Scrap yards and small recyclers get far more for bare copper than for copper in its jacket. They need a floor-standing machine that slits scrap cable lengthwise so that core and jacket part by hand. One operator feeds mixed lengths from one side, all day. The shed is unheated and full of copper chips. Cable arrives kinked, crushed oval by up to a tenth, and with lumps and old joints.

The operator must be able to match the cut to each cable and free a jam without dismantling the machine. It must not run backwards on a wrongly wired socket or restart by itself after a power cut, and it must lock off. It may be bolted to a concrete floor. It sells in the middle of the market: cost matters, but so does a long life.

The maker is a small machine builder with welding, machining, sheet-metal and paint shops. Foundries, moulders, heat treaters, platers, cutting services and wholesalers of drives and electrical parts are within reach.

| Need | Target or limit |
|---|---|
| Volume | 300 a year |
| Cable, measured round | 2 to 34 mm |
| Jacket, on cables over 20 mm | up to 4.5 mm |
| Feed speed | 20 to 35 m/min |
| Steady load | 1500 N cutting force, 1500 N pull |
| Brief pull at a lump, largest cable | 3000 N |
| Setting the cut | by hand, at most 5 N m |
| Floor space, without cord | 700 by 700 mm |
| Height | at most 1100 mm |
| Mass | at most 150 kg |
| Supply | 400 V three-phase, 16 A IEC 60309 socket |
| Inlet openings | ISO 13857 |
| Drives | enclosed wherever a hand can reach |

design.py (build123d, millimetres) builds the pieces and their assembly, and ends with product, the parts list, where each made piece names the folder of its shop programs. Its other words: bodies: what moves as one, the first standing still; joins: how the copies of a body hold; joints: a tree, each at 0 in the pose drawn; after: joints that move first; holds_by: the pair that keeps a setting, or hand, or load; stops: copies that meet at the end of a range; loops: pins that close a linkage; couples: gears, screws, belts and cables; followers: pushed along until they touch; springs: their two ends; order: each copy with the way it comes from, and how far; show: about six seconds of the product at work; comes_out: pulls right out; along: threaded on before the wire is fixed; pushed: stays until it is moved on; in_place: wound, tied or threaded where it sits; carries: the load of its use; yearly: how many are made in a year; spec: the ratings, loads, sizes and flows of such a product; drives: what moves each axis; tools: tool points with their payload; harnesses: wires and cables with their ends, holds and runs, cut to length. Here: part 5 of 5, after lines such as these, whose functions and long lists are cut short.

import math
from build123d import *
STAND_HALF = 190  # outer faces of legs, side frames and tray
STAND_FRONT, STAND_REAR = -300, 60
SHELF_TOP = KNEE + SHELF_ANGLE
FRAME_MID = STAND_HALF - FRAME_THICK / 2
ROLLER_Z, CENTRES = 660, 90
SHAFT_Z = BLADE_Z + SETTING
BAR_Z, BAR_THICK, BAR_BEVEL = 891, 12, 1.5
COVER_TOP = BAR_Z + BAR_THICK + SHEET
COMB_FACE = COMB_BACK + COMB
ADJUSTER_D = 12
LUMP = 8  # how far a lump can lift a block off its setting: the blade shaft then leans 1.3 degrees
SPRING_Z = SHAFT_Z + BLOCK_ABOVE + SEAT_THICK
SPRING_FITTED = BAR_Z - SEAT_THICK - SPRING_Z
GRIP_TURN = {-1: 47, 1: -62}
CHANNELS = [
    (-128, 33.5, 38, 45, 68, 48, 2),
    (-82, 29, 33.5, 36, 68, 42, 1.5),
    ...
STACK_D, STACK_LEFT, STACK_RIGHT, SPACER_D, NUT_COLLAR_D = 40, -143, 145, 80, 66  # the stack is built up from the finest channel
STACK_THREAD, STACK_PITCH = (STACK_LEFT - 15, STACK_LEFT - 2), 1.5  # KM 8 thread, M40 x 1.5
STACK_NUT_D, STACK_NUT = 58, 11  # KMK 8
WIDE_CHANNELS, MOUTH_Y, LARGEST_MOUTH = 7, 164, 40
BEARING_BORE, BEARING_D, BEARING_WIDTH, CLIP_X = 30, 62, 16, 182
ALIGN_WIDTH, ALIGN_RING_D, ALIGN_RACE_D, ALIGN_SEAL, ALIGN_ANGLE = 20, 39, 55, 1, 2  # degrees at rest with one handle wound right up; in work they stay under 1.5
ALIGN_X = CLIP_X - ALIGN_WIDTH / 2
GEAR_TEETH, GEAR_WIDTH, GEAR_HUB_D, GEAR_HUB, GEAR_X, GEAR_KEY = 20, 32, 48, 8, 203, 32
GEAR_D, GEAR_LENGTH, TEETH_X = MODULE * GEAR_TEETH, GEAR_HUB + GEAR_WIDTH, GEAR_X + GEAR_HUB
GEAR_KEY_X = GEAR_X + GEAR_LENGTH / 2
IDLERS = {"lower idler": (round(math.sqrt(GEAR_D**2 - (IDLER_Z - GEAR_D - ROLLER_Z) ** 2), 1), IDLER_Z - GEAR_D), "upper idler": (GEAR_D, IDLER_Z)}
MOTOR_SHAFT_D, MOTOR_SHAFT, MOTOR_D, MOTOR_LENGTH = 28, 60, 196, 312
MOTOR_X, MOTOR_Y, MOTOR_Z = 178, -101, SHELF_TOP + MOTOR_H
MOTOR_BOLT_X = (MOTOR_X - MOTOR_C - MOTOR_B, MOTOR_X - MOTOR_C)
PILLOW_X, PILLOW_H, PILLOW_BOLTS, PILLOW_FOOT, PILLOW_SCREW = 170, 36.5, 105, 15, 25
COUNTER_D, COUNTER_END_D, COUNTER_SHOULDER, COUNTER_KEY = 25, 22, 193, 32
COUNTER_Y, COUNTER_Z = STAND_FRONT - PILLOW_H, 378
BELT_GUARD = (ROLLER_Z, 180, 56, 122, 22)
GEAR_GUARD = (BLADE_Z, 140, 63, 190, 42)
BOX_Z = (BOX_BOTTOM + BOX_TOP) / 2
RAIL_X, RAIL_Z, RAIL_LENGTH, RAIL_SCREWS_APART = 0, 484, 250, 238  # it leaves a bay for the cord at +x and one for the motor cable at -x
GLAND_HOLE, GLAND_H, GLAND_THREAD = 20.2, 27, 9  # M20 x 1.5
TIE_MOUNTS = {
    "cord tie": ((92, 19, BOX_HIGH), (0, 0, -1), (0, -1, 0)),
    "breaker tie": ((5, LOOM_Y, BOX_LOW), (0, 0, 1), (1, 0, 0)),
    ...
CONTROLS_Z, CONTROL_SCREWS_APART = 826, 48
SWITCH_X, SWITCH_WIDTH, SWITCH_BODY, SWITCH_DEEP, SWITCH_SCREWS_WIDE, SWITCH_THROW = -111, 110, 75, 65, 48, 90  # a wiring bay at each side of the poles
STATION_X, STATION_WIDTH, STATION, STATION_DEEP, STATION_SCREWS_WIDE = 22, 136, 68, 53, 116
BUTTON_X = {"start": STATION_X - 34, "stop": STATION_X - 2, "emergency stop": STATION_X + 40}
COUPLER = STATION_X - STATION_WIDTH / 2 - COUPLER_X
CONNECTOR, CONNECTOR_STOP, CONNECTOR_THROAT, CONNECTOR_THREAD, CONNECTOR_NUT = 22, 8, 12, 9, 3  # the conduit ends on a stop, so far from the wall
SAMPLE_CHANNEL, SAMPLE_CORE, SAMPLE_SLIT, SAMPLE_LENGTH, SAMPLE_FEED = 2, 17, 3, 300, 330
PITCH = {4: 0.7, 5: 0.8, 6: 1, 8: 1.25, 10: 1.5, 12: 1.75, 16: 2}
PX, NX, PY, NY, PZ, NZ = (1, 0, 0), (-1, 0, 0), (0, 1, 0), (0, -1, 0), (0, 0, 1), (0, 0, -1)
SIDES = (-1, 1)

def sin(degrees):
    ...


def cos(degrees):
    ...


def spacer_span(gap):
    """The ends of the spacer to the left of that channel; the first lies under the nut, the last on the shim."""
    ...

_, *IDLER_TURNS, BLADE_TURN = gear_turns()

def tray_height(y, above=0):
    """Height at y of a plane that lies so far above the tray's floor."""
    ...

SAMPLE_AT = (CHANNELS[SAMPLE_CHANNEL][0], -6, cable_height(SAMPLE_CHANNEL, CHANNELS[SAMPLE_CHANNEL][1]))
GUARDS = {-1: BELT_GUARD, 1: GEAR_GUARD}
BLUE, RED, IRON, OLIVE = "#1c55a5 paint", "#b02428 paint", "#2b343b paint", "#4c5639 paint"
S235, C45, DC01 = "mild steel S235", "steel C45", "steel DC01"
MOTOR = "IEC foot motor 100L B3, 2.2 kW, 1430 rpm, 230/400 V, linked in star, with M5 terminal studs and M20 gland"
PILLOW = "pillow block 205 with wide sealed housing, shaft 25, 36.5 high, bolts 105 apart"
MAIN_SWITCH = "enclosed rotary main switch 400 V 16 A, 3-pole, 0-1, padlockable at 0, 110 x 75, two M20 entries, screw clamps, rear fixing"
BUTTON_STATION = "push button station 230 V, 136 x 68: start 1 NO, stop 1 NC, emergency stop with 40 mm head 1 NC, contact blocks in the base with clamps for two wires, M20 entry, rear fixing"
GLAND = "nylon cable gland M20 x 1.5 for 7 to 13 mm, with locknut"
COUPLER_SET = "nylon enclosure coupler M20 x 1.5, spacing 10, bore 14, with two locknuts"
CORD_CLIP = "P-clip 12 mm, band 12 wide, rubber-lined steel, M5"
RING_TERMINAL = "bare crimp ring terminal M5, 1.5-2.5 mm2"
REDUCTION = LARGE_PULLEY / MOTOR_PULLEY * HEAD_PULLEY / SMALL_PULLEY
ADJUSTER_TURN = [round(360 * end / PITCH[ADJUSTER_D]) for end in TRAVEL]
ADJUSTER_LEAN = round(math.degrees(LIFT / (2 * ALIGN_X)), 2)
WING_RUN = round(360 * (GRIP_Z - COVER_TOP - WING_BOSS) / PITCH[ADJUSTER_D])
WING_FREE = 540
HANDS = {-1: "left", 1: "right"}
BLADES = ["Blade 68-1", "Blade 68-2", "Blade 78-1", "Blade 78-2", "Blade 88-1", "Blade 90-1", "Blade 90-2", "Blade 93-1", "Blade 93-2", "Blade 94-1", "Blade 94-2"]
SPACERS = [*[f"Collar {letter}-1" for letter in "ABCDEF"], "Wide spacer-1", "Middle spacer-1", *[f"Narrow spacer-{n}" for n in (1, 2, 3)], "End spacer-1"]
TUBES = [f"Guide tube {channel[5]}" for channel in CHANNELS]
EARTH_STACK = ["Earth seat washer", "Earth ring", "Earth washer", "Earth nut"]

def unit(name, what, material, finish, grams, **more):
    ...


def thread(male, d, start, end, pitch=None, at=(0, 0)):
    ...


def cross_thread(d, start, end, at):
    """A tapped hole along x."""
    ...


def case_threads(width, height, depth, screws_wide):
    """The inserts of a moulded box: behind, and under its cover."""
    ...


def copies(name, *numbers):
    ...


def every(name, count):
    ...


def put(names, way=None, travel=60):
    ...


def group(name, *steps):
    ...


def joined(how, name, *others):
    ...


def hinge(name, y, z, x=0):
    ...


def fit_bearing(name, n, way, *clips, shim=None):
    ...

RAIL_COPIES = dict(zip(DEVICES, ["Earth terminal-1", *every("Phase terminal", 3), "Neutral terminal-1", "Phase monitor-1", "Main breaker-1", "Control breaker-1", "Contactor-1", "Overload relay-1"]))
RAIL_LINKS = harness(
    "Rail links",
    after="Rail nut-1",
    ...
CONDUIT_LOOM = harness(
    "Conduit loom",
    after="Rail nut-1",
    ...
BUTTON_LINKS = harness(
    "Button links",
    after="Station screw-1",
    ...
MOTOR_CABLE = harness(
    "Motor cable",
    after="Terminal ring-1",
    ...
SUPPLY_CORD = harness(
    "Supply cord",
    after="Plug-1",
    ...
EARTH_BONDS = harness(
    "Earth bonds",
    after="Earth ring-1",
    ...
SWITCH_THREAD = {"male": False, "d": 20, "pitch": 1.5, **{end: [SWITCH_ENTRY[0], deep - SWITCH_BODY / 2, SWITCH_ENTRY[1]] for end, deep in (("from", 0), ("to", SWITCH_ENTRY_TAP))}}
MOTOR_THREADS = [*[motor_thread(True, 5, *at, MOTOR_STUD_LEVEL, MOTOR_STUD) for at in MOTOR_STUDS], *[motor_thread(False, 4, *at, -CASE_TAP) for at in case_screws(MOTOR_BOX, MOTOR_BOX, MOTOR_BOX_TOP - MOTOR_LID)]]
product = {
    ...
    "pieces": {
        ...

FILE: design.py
        **unit("Stack nut", "lock nut KMK 8 with integral locking insert, M40 x 1.5, 58 x 11", C45, "blackened steel", 110, threads=[thread(False, STACK_D, 0, STACK_NUT, STACK_PITCH)]),
        **unit("Stack shim", "shim washer DIN 988, 40 x 50 x 0.5", "mild steel", "steel", 2.8),
        **unit("Bearing shim", "shim washer DIN 988, 50 x 62 x 0.5", "mild steel", "steel", 4.1),
        **unit("Stack key", "parallel key DIN6885 A 12 x 8 x 280, steel C45", C45, "bright steel", 208),
        **unit("Head key", "parallel key DIN6885 A 8 x 7 x 56, steel C45", C45, "bright steel", 24),
        **unit("Gear key", "parallel key DIN6885 A 8 x 7 x 32, steel C45", C45, "bright steel", 13),
        **unit("Countershaft key", "parallel key DIN6885 A 6 x 6 x 32, steel C45", C45, "bright steel", 9),
        **unit("Shaft circlip", "shaft circlip DIN 471 30 x 1.5, groove 28.6 x 1.6", "spring steel", "blackened spring steel", 3.2, flexible=True),
        **unit("Bore circlip", "bore circlip DIN 472 62 x 2, groove 65 x 2.15", "spring steel", "blackened spring steel", 12, flexible=True),
        **unit("Pillow block", PILLOW, "cast iron", BLUE, 900),
        **unit("Pillow ring", PILLOW, "bearing steel 100Cr6", BLUE, 200, threads=[cross_thread(6, 18.5, COUNTER_D / 2, (0, PILLOW_SCREW))]),

        **unit("Motor belt", "banded cogged V-belt, 2 ribs XPZ 9.7 x 8, datum length 1000", "rubber", "black rubber", 200, flexible=True),
        **unit("Head belt", "banded cogged V-belt, 2 ribs XPZ 9.7 x 8, datum length 1587", "rubber", "black rubber", 320, flexible=True),
        **unit("Motor housing", MOTOR, "aluminium", OLIVE, 14800, threads=MOTOR_THREADS),
        **unit("Terminal box lid", MOTOR, "aluminium", OLIVE, 160),
        **unit("Motor cowl", MOTOR, "mild steel", OLIVE, 660),
        **unit("Motor shaft", MOTOR, C45, "steel", 6380, threads=[thread(False, 10, MOTOR_SHAFT, MOTOR_SHAFT - 20)]),
        **unit("Device rail", "DIN rail 35 x 7.5, 250 long", "mild steel", "zinc steel", 90),
        **unit("End stop", "end stop for 35 mm rail", "PA6", "grey plastic", 6),
        **unit("Earth terminal", "earth rail terminal 2.5 mm2", "PA6-GF30 V0", "green plastic", 10),
        **unit("Neutral terminal", "rail terminal 2.5 mm2 24 A", "PA6-GF30 V0", "blue plastic", 7),
        **unit("Phase terminal", "grey rail terminal 2.5 mm2 24 A", "PA6-GF30 V0", "grey plastic", 7),
        **unit("Phase monitor", "phase sequence and phase failure relay 3 x 400 V, 1 changeover contact 230 V 5 A, for 35 mm rail", "PA6-GF30 V0", "light grey plastic", 80),
        **unit("Main breaker", "circuit breaker 3-pole D10 400 V, twin clamps", "PA6-GF30 V0", "light grey plastic", 300),
        **unit("Control breaker", "circuit breaker 1-pole C2 230 V, twin clamps", "PA6-GF30 V0", "light grey plastic", 100),
        **unit("Contactor", "contactor 3-pole 9 A with 1 NO auxiliary, coil 230 V AC, clamps for two wires", "PA6-GF30 V0", "light grey plastic", 230),
        **unit("Overload relay", "electronic overload relay 400 V, 0.5 to 6 A, definite time with start delay, 1 NC, supply 230 V, clamps for two wires, for 35 mm rail", "PA6-GF30 V0", "dark grey plastic", 170),
        **unit("Main switch plate", MAIN_SWITCH, "ABS", "yellow plastic", 9),
        **unit("Main switch knob", MAIN_SWITCH, "PA6", "red plastic", 8),
        **unit("Main switch body", MAIN_SWITCH, "PC V0", "light grey plastic", 260, threads=[SWITCH_THREAD, *case_threads(SWITCH_WIDTH, SWITCH_BODY, SWITCH_DEEP, SWITCH_SCREWS_WIDE)]),
        **unit("Main switch cover", MAIN_SWITCH, "PC V0", "light grey plastic", 50),
        **unit("Coupler", COUPLER_SET, "PA6", "light grey plastic", 7, threads=[thread(True, 20, 0, -GLAND_THREAD, 1.5), thread(True, 20, COUPLER, COUPLER + GLAND_THREAD, 1.5)]),
        **unit("Coupler nut", COUPLER_SET, "PA6", "light grey plastic", 2, threads=[thread(False, 20, 0, 6, 1.5)]),
        **unit("Station cover", BUTTON_STATION, "PC V0", "yellow plastic", 120),
        **unit("Button station", BUTTON_STATION, "PC V0", "yellow plastic", 180, threads=case_threads(STATION_WIDTH, STATION, STATION_DEEP, STATION_SCREWS_WIDE)),
        **unit("Start button cap", BUTTON_STATION, "PC", "green plastic", 2.5),
        **unit("Stop button cap", BUTTON_STATION, "PC", "red plastic", 2.5),
        **unit("Emergency stop head", BUTTON_STATION, "PA6", "red plastic", 14),
        **unit("Gland", GLAND, "PA6", "light grey plastic", 13, threads=[thread(True, 20, 0, -GLAND_THREAD, 1.5)]),
        **unit("Gland nut", GLAND, "PA6", "light grey plastic", 2, threads=[thread(False, 20, 0, 6, 1.5)]),
        **unit("Earth ring", RING_TERMINAL, "copper", "tin", 0.8),
        **unit("Terminal ring", RING_TERMINAL, "copper", "tin", 0.8),
        **unit("Conduit connector", "compression connector for 16 mm steel conduit, M20 x 1.5, with rounded throat", "brass", "nickel", 65, threads=[thread(True, 20, 0, -CONNECTOR_THREAD, 1.5)]),
        **unit("Connector nut", "earthing lock nut M20 x 1.5 with cutting teeth, 24 across flats, 3 high", "brass", "nickel", 5.3, threads=[thread(False, 20, 0, CONNECTOR_NUT, 1.5)]),
        **unit("Clip spacer", "aluminium round spacer M5 x 20, plain, outside 10", "aluminium", "plain aluminium", 3.05),
        **unit("Lead clip", "steel P-clip for 16 mm conduit, band 12 x 1, M5", "mild steel", "zinc steel", 8),
        **unit("Tie mount", "self-adhesive cable tie mount 19 x 19, four-way, for ties to 3.6", "PA6", "white plastic", 0.8),
        **unit("Cord clip", CORD_CLIP, "mild steel", "zinc steel", 5.9),
        **unit("Cord clip liner", CORD_CLIP, "rubber", "black rubber", 1.3, flexible=True),
        **unit("Cord clip spacer", "steel round spacer M5 x 8, plain, outside 8", "mild steel", "zinc steel", 1.75),
        **unit("Plug", "mains plug IEC 60309, 400 V 16 A, 3P + N + E, with phase inverter, sold on 3.5 m of H07RN-F 5G1.5", "PA6", "red plastic", 170),
        **unit("Scrap jacket", "scrap cable 24.5 mm, 300 long", "PVC", "black plastic", 85, prop=True),
        **unit("Scrap core", "scrap cable 24.5 mm, 300 long", "copper", "copper", 520, prop=True),
    },
    "bodies": {
        "frame": [],
        "motor": ["Motor shaft-1", "Motor pulley-1", "Pulley screw-1"],
        "countershaft": ["Countershaft-1", "Large pulley-1", "Small pulley-1", *copies("Pulley screw", 2, 3), *every("Countershaft key", 2), *every("Pillow ring", 2), *every("Ring screw", 2)],
        "feed roller": ["Feed roller-1", "Head pulley-1", "Head key-1", "Pulley screw-4", "Roller gear-1", "Gear key-1", "End washer-1", "End lock washer-1", "End bolt-1", *every("Bearing inner ring", 2), *every("Shaft circlip", 2)],
        **{name: [f"Idler gear-{n}", *copies("Idler bush", 2 * n - 1, 2 * n)] for n, name in enumerate(IDLERS, 1)},
        "left block": ["Sliding block-1", "Aligning outer ring-1", "Bearing shim-2", "Bore circlip-3", "Spring seat-1", *copies("Grease nipple", 1, 2)],
        "right block": ["Sliding block-2", "Aligning outer ring-2", "Bearing shim-3", "Bore circlip-4", "Spring seat-2", *copies("Grease nipple", 3, 4)],
        "blade shaft": ["Blade shaft-1", "Stack key-1", "Stack nut-1", "Stack shim-1", *BLADES, *SPACERS, "Blade gear-1", "Gear key-2", *copies("End washer", 2, 3), *copies("End lock washer", 2, 3), *copies("End bolt", 2, 3), *every("Aligning inner ring", 2), "Shaft circlip-3"],
        "left adjuster": ["Adjuster-1", "Grip-1", "Grip screw-1"],
        "right adjuster": ["Adjuster-2", "Grip-2", "Grip screw-2"],
        "left lock": ["Wing nut-1"],
        "right lock": ["Wing nut-2"],
        "main switch": ["Main switch knob-1"],
        "start": ["Start button cap-1"],
        "stop": ["Stop button cap-1"],
        "emergency stop": ["Emergency stop head-1"],
        "scrap": ["Scrap jacket-1", "Scrap core-1"],
    },
    "joins": [
        # MIG welds on stand, tray and guards, all made before painting
        *joined("weld", "Front left leg-1", "Left hand foot-1", "Shelf bar-1", "Shelf side rail-1", "Top cross rail-1", "Left head rail-1", "Tray stay-1"),
        *joined("weld", "Front right leg-1", "Right hand foot-1", "Shelf bar-1", "Shelf side rail-2", "Top cross rail-1", "Right head rail-1", "Tray stay-2"),
        *joined("weld", "Rear left leg-1", "Left hand foot-2", "Shelf bar-2", "Shelf side rail-1", "Top cross rail-2", "Left head rail-1", "Guard lug-1", "Switch box-1", *copies("Leg weld nut", 1, 2, 5, 6)),
        *joined("weld", "Rear right leg-1", "Right hand foot-2", "Shelf bar-2", "Shelf side rail-2", "Top cross rail-2", "Right head rail-1", "Guard lug-2", "Switch box-1", *copies("Leg weld nut", 3, 4)),
        *joined("weld", "Shelf bar-1", *copies("Shelf bar", 3, 4, 5, 6)),
        *joined("weld", "Shelf bar-2", *copies("Shelf bar", 3, 4, 5, 6)),
        *joined("weld", "Head floor-1", "Left head rail-1", "Right head rail-1", "Top cross rail-2"),
        *[[f"Anchor tab-{n}", foot, "weld"] for n, foot in enumerate([*every("Left hand foot", 2), *every("Right hand foot", 2)], 1)],
        *joined("weld", "Tray-1", "Tray bar-1", *every("Guard strap", 2)),
        *joined("weld", "Belt guard rim-1", "Belt guard face-1", "Belt guard cheek-1", "Strap weld nut-1"),
        *joined("weld", "Belt guard cheek-1", *copies("Cheek weld nut", 1, 2)),
        *joined("weld", "Gear guard rim-1", "Gear guard face-1", "Gear guard cheek-1", "Gear guard floor-1", "Gear guard lintel-1", "Strap weld nut-2"),
        *joined("weld", "Gear guard face-1", "Gear guard floor-1"),
        *joined("weld", "Nip guard rim-1", "Nip guard cheek-1", "Nip guard face-1"),
        *joined("weld", "Gear guard cheek-1", *copies("Cheek weld nut", 3, 4)),
        *joined("weld", "Switch box-1", *every("Earth stud", 3)),  # stud welds, masked for painting
        *joined("weld", "Switch lid-1", "Earth stud-4"),
        *joined("braze", "Feed plate-1", *[f"{tube}-1" for tube in TUBES]),  # with copper, in one pass through the furnace
        *joined("braze", "Mouth plate-1", *[f"{tube}-1" for tube in TUBES[:WIDE_CHANNELS]]),
        *joined("press", "Feed roller-1", *every("Bearing inner ring", 2)),
        *joined("press", "Blade shaft-1", "Aligning inner ring-2"),
        *joined("press", "Idler gear-1", *copies("Idler bush", 1, 2)),
        *joined("press", "Idler gear-2", *copies("Idler bush", 3, 4)),
        *joined("press", "Right side frame-1", *every("Dowel", 2)),
        *joined("clamp", "Conduit-1", *every("Lead clip", 2)),
        *joined("glue", "Switch lid-1", "Lid gasket-1"),
        *joined("glue", "Switch box-1", *every("Tie mount", len(TIE_MOUNTS))),  # by their own adhesive pads
        *joined("snap", "Device rail-1", *every("End stop", 4)),
    ],
    "joints": [
        hinge("feed roller", 0, ROLLER_Z),
        hinge("countershaft", COUNTER_Y, COUNTER_Z),
        hinge("motor", MOTOR_Y, MOTOR_Z),
        *[hinge(name, *at, TEETH_X + GEAR_WIDTH / 2) for name, at in IDLERS.items()],
        # Each spring presses its block down on the adjuster's head, which sets the depth of cut; a lump lifts the block off it, as far as the T-slot's floor.
        # With an adjuster raised more than 4, the spring seats meet before that floor does
        *[{"name": f"{hand} lift", "type": "turn-slide", "on": f"{hand} adjuster", "moves": f"{hand} block", "at": [s * FRAME_MID, 0, SHAFT_Z], "axis": PZ, "range": [0, LUMP]} for s, hand in HANDS.items()],
        {"name": "blade shaft", "type": "ball", "on": "right block", "moves": "blade shaft", "at": [ALIGN_X, 0, SHAFT_Z], "axis": PX, "range": [-ALIGN_ANGLE, ALIGN_ANGLE]},
        # The head shuts fully once the cable has left it. The block then stands on the window's floor; the screw can run further down, idle in its T-slot
        *[{"name": f"{hand} adjuster", "type": "screw", "on": "frame", "moves": f"{hand} adjuster", "at": [s * FRAME_MID, 0, BAR_Z], "axis": PZ, "pitch": PITCH[ADJUSTER_D], "range": ADJUSTER_TURN, "after": {f"{hand} lock": WING_FREE, "feed": SAMPLE_FEED}, "holds_by": [f"Wing nut-{n}", "Top cover-1"]} for n, (s, hand) in enumerate(HANDS.items(), 1)],
        *[{"name": f"{hand} lock", "type": "screw", "on": f"{hand} adjuster", "moves": f"{hand} lock", "at": [s * FRAME_MID, 0, COVER_TOP], "axis": PZ, "pitch": PITCH[ADJUSTER_D], "range": [0, WING_RUN]} for s, hand in HANDS.items()],
        {"name": "main switch", "type": "hinge", "on": "frame", "moves": "main switch", "at": [SWITCH_X, COMB_FACE + SWITCH_DEEP, CONTROLS_Z], "axis": NY, "range": [0, SWITCH_THROW]},
        *[{"name": name, "type": "slide", "on": "frame", "moves": name, "at": [x, COMB_FACE + STATION_DEEP, CONTROLS_Z], "axis": NY, "range": [0, travel]} for (name, x), travel in zip(BUTTON_X.items(), (4, 4, 5))],
        {"name": "feed", "type": "slide", "on": "frame", "moves": "scrap", "at": SAMPLE_AT, "axis": NY, "range": [0, SAMPLE_FEED], "comes_out": True},
    ],
    "loops": [
        *[{"between": ["frame", f"{hand} block"], "type": "slot", "at": [s * STAND_HALF, 0, SHAFT_Z], "axis": PX, "along": PZ} for s, hand in HANDS.items()],
        {"between": ["left block", "blade shaft"], "type": "slot", "at": [-ALIGN_X, 0, SHAFT_Z], "axis": PY, "along": PX},
    ],
    "stops": [
        *[{"joint": f"{hand} lift.slide", "at": at, "between": [f"Sliding block-{n}", f"Adjuster-{n}"]} for n, hand in enumerate(HANDS.values(), 1) for at in (0, LUMP)],
        *[{"joint": f"{hand} adjuster", "at": ADJUSTER_TURN[0], "between": [f"Sliding block-{n}", f"{hand.title()} side frame-1"]} for n, hand in enumerate(HANDS.values(), 1)],
        *[{"joint": f"{hand} adjuster", "at": ADJUSTER_TURN[1], "between": copies("Spring seat", n, n + 2)} for n, hand in enumerate(HANDS.values(), 1)],
        *[{"joint": f"{hand} lock", "at": at, "between": [f"Wing nut-{n}", other]} for n, hand in enumerate(HANDS.values(), 1) for at, other in ((0, "Top cover-1"), (WING_RUN, f"Grip-{n}"))],
    ],
    "couples": [
        {"follows": "countershaft", "drive": "feed roller", "between": ["Small pulley-1", "Head pulley-1"], "belt": "Head belt-1"},
        {"follows": "motor", "drive": "countershaft", "between": ["Motor pulley-1", "Large pulley-1"], "belt": "Motor belt-1"},
        {"follows": "lower idler", "drive": "feed roller", "ratio": -1, "between": ["Idler gear-1", "Roller gear-1"]},
        {"follows": "upper idler", "drive": "lower idler", "ratio": -1, "between": ["Idler gear-2", "Idler gear-1"]},
    ],
    "followers": [
        *[{"joint": f"{hand} lift.slide", "between": [f"Sliding block-{n}", f"Adjuster-{n}"], "toward": -1} for n, hand in enumerate(HANDS.values(), 1)],
        {"joint": "blade shaft.turn", "between": ["Blade gear-1", "Idler gear-2"], "pushed": True},  # a gear mesh of 1 : 1, whose driven gear also rolls up to 17 degrees on the idler as it lifts
    ],
    "springs": [{"copy": f"Spring-{n}", "from": [f"{hand} block", [s * FRAME_MID, 0, SPRING_Z]], "to": ["frame", [s * FRAME_MID, 0, SPRING_Z + SPRING_FITTED]]} for n, (s, hand) in enumerate(HANDS.items(), 1)],
    # The motor's 14.7 N m give 170 at the roller, which both belts carry. The relay stops a jam at about 145; the peak is where the belts slip
    "drives": [{"joint": "feed roller", "by": ["Motor housing-1", "Motor shaft-1"], "rated": 120, "peak": 240, "speed": round(1430 * 6 / REDUCTION), "brake": False}],
    "tools": [{"on": "Tray-1", "at": [0, STAND_FRONT, tray_height(STAND_FRONT)], "payload_kg": 15}],
    # Supply: 400 V, three phases, neutral and earth from a 16 A socket, by a 5 x 1.5 mm2 cord to the rail terminals; the plug's inverter sets the phase order.
    # Motor, 2.2 kW, 5 A: six 1.5 mm2 cores in the steel conduit to the main switch and back, D10 breaker, contactor, overload relay, 4 x 1.5 mm2 cable. It has no reverse.
    # Relay, 230 V from the C2 breaker: set to 4.5 A for 0.5 s, after a start delay of 1 s. Work draws 3 to 3.4 A, and a belt slips at 6.5 A.
    # Phase monitor, 400 V from the D10 breaker: its contact stays open on the wrong phase order or a lost phase, so the open outlet never draws in.
    # Coil, 230 V, 0.1 A, in 0.75 mm2: C2 breaker, monitor's contact, by the conduit to emergency stop, stop and start with the holding contact across it; then overload contact, coil, neutral.
    # Earth, one conductor on each welded stud: the cord's by the rail terminal, the motor's, and the lid's bond. The box is welded to the stand, and earths the conduit by its connector. Switch and button station are all-insulated.
    "harnesses": [RAIL_LINKS, CONDUIT_LOOM, BUTTON_LINKS, MOTOR_CABLE, SUPPLY_CORD, EARTH_BONDS],
    # Set screws, stud bolts and the screws in the side frames and tie bars go in with medium thread locker, which is not listed as a join
    "order": [
        group("inlet", put("Feed plate-1"), put([f"{tube}-1" for tube in TUBES], PY), put("Mouth plate-1", PY)),

        put("Front left leg-1"),
        put(["Shelf bar-1", "Top cross rail-1"], NY),
        put("Front right leg-1", PX),
        put([*every("Shelf side rail", 2), "Left head rail-1", "Right head rail-1", *copies("Shelf bar", 3, 4, 5, 6)], PY),
        put(["Rear left leg-1", "Rear right leg-1"], PY),
        put(["Shelf bar-2", "Top cross rail-2"], PY),
        put("Head floor-1", PZ),
        put([*every("Left hand foot", 2), *every("Right hand foot", 2)], NZ),
        put(every("Anchor tab", 4), NZ),
        put(["Guard lug-1", "Tray stay-1"], NX),
        put(["Guard lug-2", "Tray stay-2"], PX),
        put(every("Leg weld nut", 4), PY),
        put(copies("Leg weld nut", 5, 6), PX),
        group("box", put("Switch box-1"), put(every("Earth stud", 3), PY, 100)),
        put("@box", PY, 200),

        put(["Motor housing-1", "Motor cowl-1", "Motor shaft-1"], NX, 480),
        *[put(copies(name, *numbers), way) for name in ("Motor washer", "Motor nut") for numbers, way in (((1, 3), NY), ((2, 4), PY))],
        put(every("Slat washer", 4), NZ),
        put(every("Motor bolt", 4), NZ),

        group(
            "head",
            put("Right side frame-1"),
            put(every("Tie bar", 2), NX),
            put(copies("Tie bolt", 3, 4), PX),
            put("Feed roller-1", NX, 420),
            *fit_bearing("Bearing", 2, PX, "Shaft circlip-2", "Bore circlip-2", shim="Bearing shim-1"),
            put("Left side frame-1", NX, 140),
            put(copies("Tie bolt", 1, 2), NX),
            *fit_bearing("Bearing", 1, NX, "Shaft circlip-1", "Bore circlip-1"),
        ),
        put("@head", PZ),
        {"put": copies("Head screw", 1, 2), "path": [[0, 0, -80], [0, -100, 0], [-160, 0, 0]]},
        {"put": copies("Head screw", 3, 4), "path": [[0, 0, -80], [0, -100, 0], [160, 0, 0]]},
        group(
            "blade stack",
            put("Blade shaft-1"),
            put("Sliding block-2", PX, 100),
            *fit_bearing("Aligning", 2, PX, "Shaft circlip-3", "Bore circlip-4", shim="Bearing shim-3"),
            put(copies("Grease nipple", 3, 4), PX),
            put("Stack shim-1", NX, 400),
            put("Stack key-1", (0, cos(BLADE_TURN), sin(BLADE_TURN))),
            *[put(name, NX, 400) for pair in zip(SPACERS[::-1], [*BLADES[::-1], "Stack nut-1"]) for name in pair],
            put("Sliding block-1", NX),
            *fit_bearing("Aligning", 1, NX, "Bore circlip-3", shim="Bearing shim-2"),
            *[put(name, NX) for name in ("End washer-3", "End lock washer-3", "End bolt-3")],
            put(copies("Grease nipple", 1, 2), NX),
        ),
        put("@blade stack", PZ, 130),
        put("Adjuster-1", NX),
        put("Adjuster-2", PX),
        put(every("Pillar", 4), PZ),
        put(copies("Spring seat", 1, 2), PZ, 170),
        put(every("Spring", 2), PZ, 170),
        put(copies("Spring seat", 3, 4), PZ, 100),
        put(every("Top bar", 2), PZ, 100),  # turning the adjuster draws each bar down its thread, and squeezes the spring

        group("tray", put("Tray-1"), put("Tray bar-1", NZ), put("Guard strap-1", NX), put("Guard strap-2", PX)),
        {"put": ["@tray"], "path": [[0, -45, 0], [0, 0, 350]]},
        *[{"put": [f"Tray bolt-{n}"], "path": [[0, -20, 0], [0, 0, -45], [0, -90, 0], [s * 160, 0, 0]]} for n, s in enumerate(SIDES, 1)],
        put("Stay bolt-1", NX),
        put("Stay bolt-2", PX),
        put("Stay nut-1", PX),
        put("Stay nut-2", NX),
        put("Scraper-1", NY),
        put(every("Scraper bolt", 2), NY),

        put("Gear shield-1", PX),
        put([*every("Shield bolt", 3), *every("Dowel", 2)], PX),
        put("Idler plate-1", PX),
        put(every("Idler plate bolt", 3), PX),
        put("Gear key-1", PY),
        put("Gear key-2", (0, cos(BLADE_TURN), sin(BLADE_TURN)), 20),
        put("Roller gear-1", PX),
        put("Blade gear-1", PX),
        put(every("Idler stud", 2), PX),
        *[step for n, name in enumerate(IDLERS, 1) for step in (group(name, put(f"Idler gear-{n}"), put(f"Idler bush-{2 * n - 1}", NX), put(f"Idler bush-{2 * n}", PX)), put(f"@{name}", PX))],
        put([*every("End washer", 2), *every("Stud washer", 2)], PX),
        put(every("End lock washer", 2), PX),
        put([*every("End bolt", 2), *every("Stud bolt", 2)], PX, 80),

        group(
            "countershaft",
            put("Countershaft-1"),
            put(["Pillow block-1", "Pillow ring-1"], NX, 150),
            put(["Pillow block-2", "Pillow ring-2"], PX, 150),
            put(every("Ring screw", 2), NZ),
            put(every("Countershaft key", 2), PY),
            put("Large pulley-1", PX, 80),
            put("Small pulley-1", NX, 80),
            put(copies("Pulley screw", 2, 3), PY),
        ),
        put("@countershaft", NY, 150),
        put(copies("Pillow washer", 1, 2, 3, 4), NY),
        put(every("Pillow bolt", 4), NY),
        put(copies("Pillow washer", 5, 6, 7, 8), PY, 40),
        put(every("Pillow nut", 4), PY, 40),
        put("Motor pulley-1", PX, 80),
        put("Pulley screw-1", PZ),
        put("Head key-1", PY),
        put("Head pulley-1", NX, 80),
        put("Pulley screw-4", PY),
        # The endless belts are laid on slack; countershaft and motor are then slid to tension them
        {"put": ["Head belt-1"], "in_place": "wound"},
        {"put": ["Motor belt-1"], "in_place": "wound"},
        group("nip guard", put("Nip guard cheek-1"), put("Nip guard rim-1", NX), put("Nip guard face-1", NX)),
        put("@nip guard", NZ, 120),
        put(every("Nip guard bolt", 2), NX),

        put("@inlet", PY),
        put(every("Feed plate bolt", 4), PY),
        group(
            "controls",
            put("Comb-1"),
            put("Main switch body-1", PY),
            put("Coupler-1", PX, 20),
            {"put": ["Coupler nut-1"], "path": [[-10, 0, 0], [0, 60, 0]]},
            put("Button station-1", PX, 20),
            {"put": ["Coupler nut-2"], "path": [[10, 0, 0], [0, 60, 0]]},
            put(every("Station screw", 8), NY),
            put("Conduit connector-2", NZ),
        ),
        put("@controls", PY),
        put(every("Comb bolt", 4), PY),
        put("Conduit connector-1", NZ, 20),
        put("Connector nut-1", PZ, 15),
        put(every("Clip spacer", 2), PY),
        group("conduit", put("Conduit-1"), {"put": every("Lead clip", 2), "along": "Conduit-1"}),
        {"put": ["@conduit"], "path": [[0, 0, -15], [0, 30, 0], [0, 0, 15], [0, 150, 0]]},
        put(every("Clip screw", 2), PY),
        put("Hood-1", PZ, 45),
        put(every("Hood bolt", 2), NY, 20),
        put("Top cover-1", PZ, 200),
        put([*every("Pillar nut", 4), *every("Wing nut", 2)], PZ, 80),
        put(every("Grip", 2), PZ),
        *[put(f"Grip screw-{n}", (-sin(GRIP_TURN[s]), cos(GRIP_TURN[s]), 0)) for n, s in enumerate(SIDES, 1)],
        group("belt guard", put("Belt guard cheek-1"), put(copies("Cheek weld nut", 1, 2), NX), put("Belt guard rim-1", NX), put("Strap weld nut-1", (0, sin(BELT_GUARD[2]), -cos(BELT_GUARD[2]))), put("Belt guard face-1", NX)),
        put("@belt guard", (0, cos(BELT_GUARD[2]), sin(BELT_GUARD[2])), 400),
        group("gear guard", put("Gear guard cheek-1"), put(copies("Cheek weld nut", 3, 4), PX), put("Gear guard rim-1", PX), put("Strap weld nut-2", (0, sin(GEAR_GUARD[2]), -cos(GEAR_GUARD[2]))), put("Gear guard floor-1", PX, 120), put("Gear guard lintel-1", NX), put("Gear guard face-1", PX)),
        put("@gear guard", PX, 120),
        *[put(f"{name}-{n}", (0, -sin(GUARDS[s][2]), cos(GUARDS[s][2]))) for n, s in enumerate(SIDES, 1) for name in ("Strap washer", "Strap bolt")],
        put(copies("Lug bolt", 1, 2), PX),
        put(copies("Lug bolt", 3, 4), NX),

        put("Gland-1", NZ, 20),
        put("Gland nut-1", PZ, 15),
        put("Gland-2", NY, 20),
        put("Gland nut-2", PY, 100),
        *[{"put": [f"Tie mount-{n}"], "path": [[20 * v for v in face], [0, 0, BOX_Z - at[2] - 20 * face[2]], [0, 100, 0]]} for n, (at, face, _) in enumerate(TIE_MOUNTS.values(), 1)],
        group("rail", put("Device rail-1"), *[put(name, PX, RAIL_LENGTH) for name in reversed(RAIL_COPIES.values())], *[put(name, PY) for name in every("End stop", 4)]),
        put("@rail", PY, 120),
        put(every("Rail screw", 2), PY, 100),
        put(every("Rail nut", 2), NY, 20),
        put(["Main switch cover-1", "Main switch plate-1", "Main switch knob-1"], PY),
        put(copies("Cover screw", 1, 2, 3, 4), PY),
        put(["Station cover-1", "Start button cap-1", "Stop button cap-1", "Emergency stop head-1"], PY),
        put(copies("Cover screw", 5, 6, 7, 8), PY),
        *[put(every(name, 3), PY, 100) for name in EARTH_STACK[:2]],
        *[put(every(name, 4), PZ, 40) for name in ("Terminal ring", "Terminal washer", "Terminal nut")],
        put("Terminal box lid-1", PZ, 30),
        put(copies("Cover screw", 9, 10, 11, 12), PZ, 30),
        *[put(every(name, 3), PY, 100) for name in EARTH_STACK[2:]],
        put("Plug-1", PY),
        *[step for n in (1, 2) for step in (put([f"Cord clip-{n}", f"Cord clip liner-{n}"], PY), put(f"Cord clip spacer-{n}", PY), put(f"Cord clip screw-{n}", PY))],
        group("lid", put("Switch lid-1"), put("Earth stud-4", NY), put("Lid gasket-1", NY), *[put(f"{name}-4", NY) for name in EARTH_STACK]),
        put("@lid", PY, 120),
        put(every("Lid bolt", 4), PY),
        put(["Scrap jacket-1", "Scrap core-1"], PY, 180),
    ],
    "show": [
        {"move": {"left lock": WING_FREE, "right lock": WING_FREE}, "seconds": 0.4},
        {"move": {"left adjuster": 1440}, "seconds": 0.6},
        {"move": {"right adjuster": 1440}, "seconds": 0.6},
        {"move": {"left adjuster": 0, "right adjuster": 0}, "seconds": 0.7},
        {"move": {"left lock": 0, "right lock": 0, "main switch": SWITCH_THROW}, "seconds": 0.4},
        {"move": {"start": 4}, "seconds": 0.15},
        {"move": {"start": 0}, "seconds": 0.15},
        {"move": {"feed roller": 420, "feed": 262}, "seconds": 3, "steady": True},
        {"move": {"stop": 4}, "seconds": 0.15},
        {"move": {"stop": 0, "emergency stop": 5}, "seconds": 0.15},
        {"move": {"main switch": 0}, "seconds": 0.3},
    ],
    "carries": [{"on": ["Tray-1"], "newtons": 150}],
    "spec": {
        "size": [600, None, 980],
        "grams": 124000,
        "volts": 400,
        "watts": 2200,
        "mates": [
            ["Shelf bar-5", "IEC 100L base", [sum(MOTOR_BOLT_X) / 2, MOTOR_Y, SHELF_TOP], PZ],
            ["Motor pulley-1", "keyed hub 28"],
            ["Countershaft-1", "keyed shaft 22"],
            ["Large pulley-1", "keyed hub 22"],
            ["Front left leg-1", "UCP 205 frame"],
            ["Head pulley-1", "keyed hub 25"],
            ["Feed roller-1", "keyed shaft 25", [GEAR_KEY_X, 0, ROLLER_Z], PX],
            ["Feed roller-1", "shaft seat 6206"],
            ["Right side frame-1", "housing seat 6206"],
            ["Sliding block-2", "housing seat 6206"],
            ["Blade shaft-1", "shaft seat 6206", [CLIP_X - ALIGN_WIDTH, 0, SHAFT_Z], PX],
            ["Blade shaft-1", "KM 8 thread"],
            ["Collar B-1", "keyed hub 40", [spacer_span(1)[1], 0, SHAFT_Z], PX],
        ],
        "work": [
            {"drive": "feed roller", "by": "motor", "out": "blade shaft.turn", "travel": 360, "newtons": 28000, "rated": 120000},
            *[{"drive": f"{hand} adjuster", "by": "hand", "out": "blade shaft.lean", "travel": ADJUSTER_LEAN} for hand in HANDS.values()],
        ],
        "loads": [{"joint": "feed roller", "newton_metres": 55}, {"on": "Blade 68-1", "newtons": 1500, "way": PZ, "at": [CHANNELS[0][0], 0, SHAFT_Z - CHANNELS[0][4] / 2]}],
    },
}
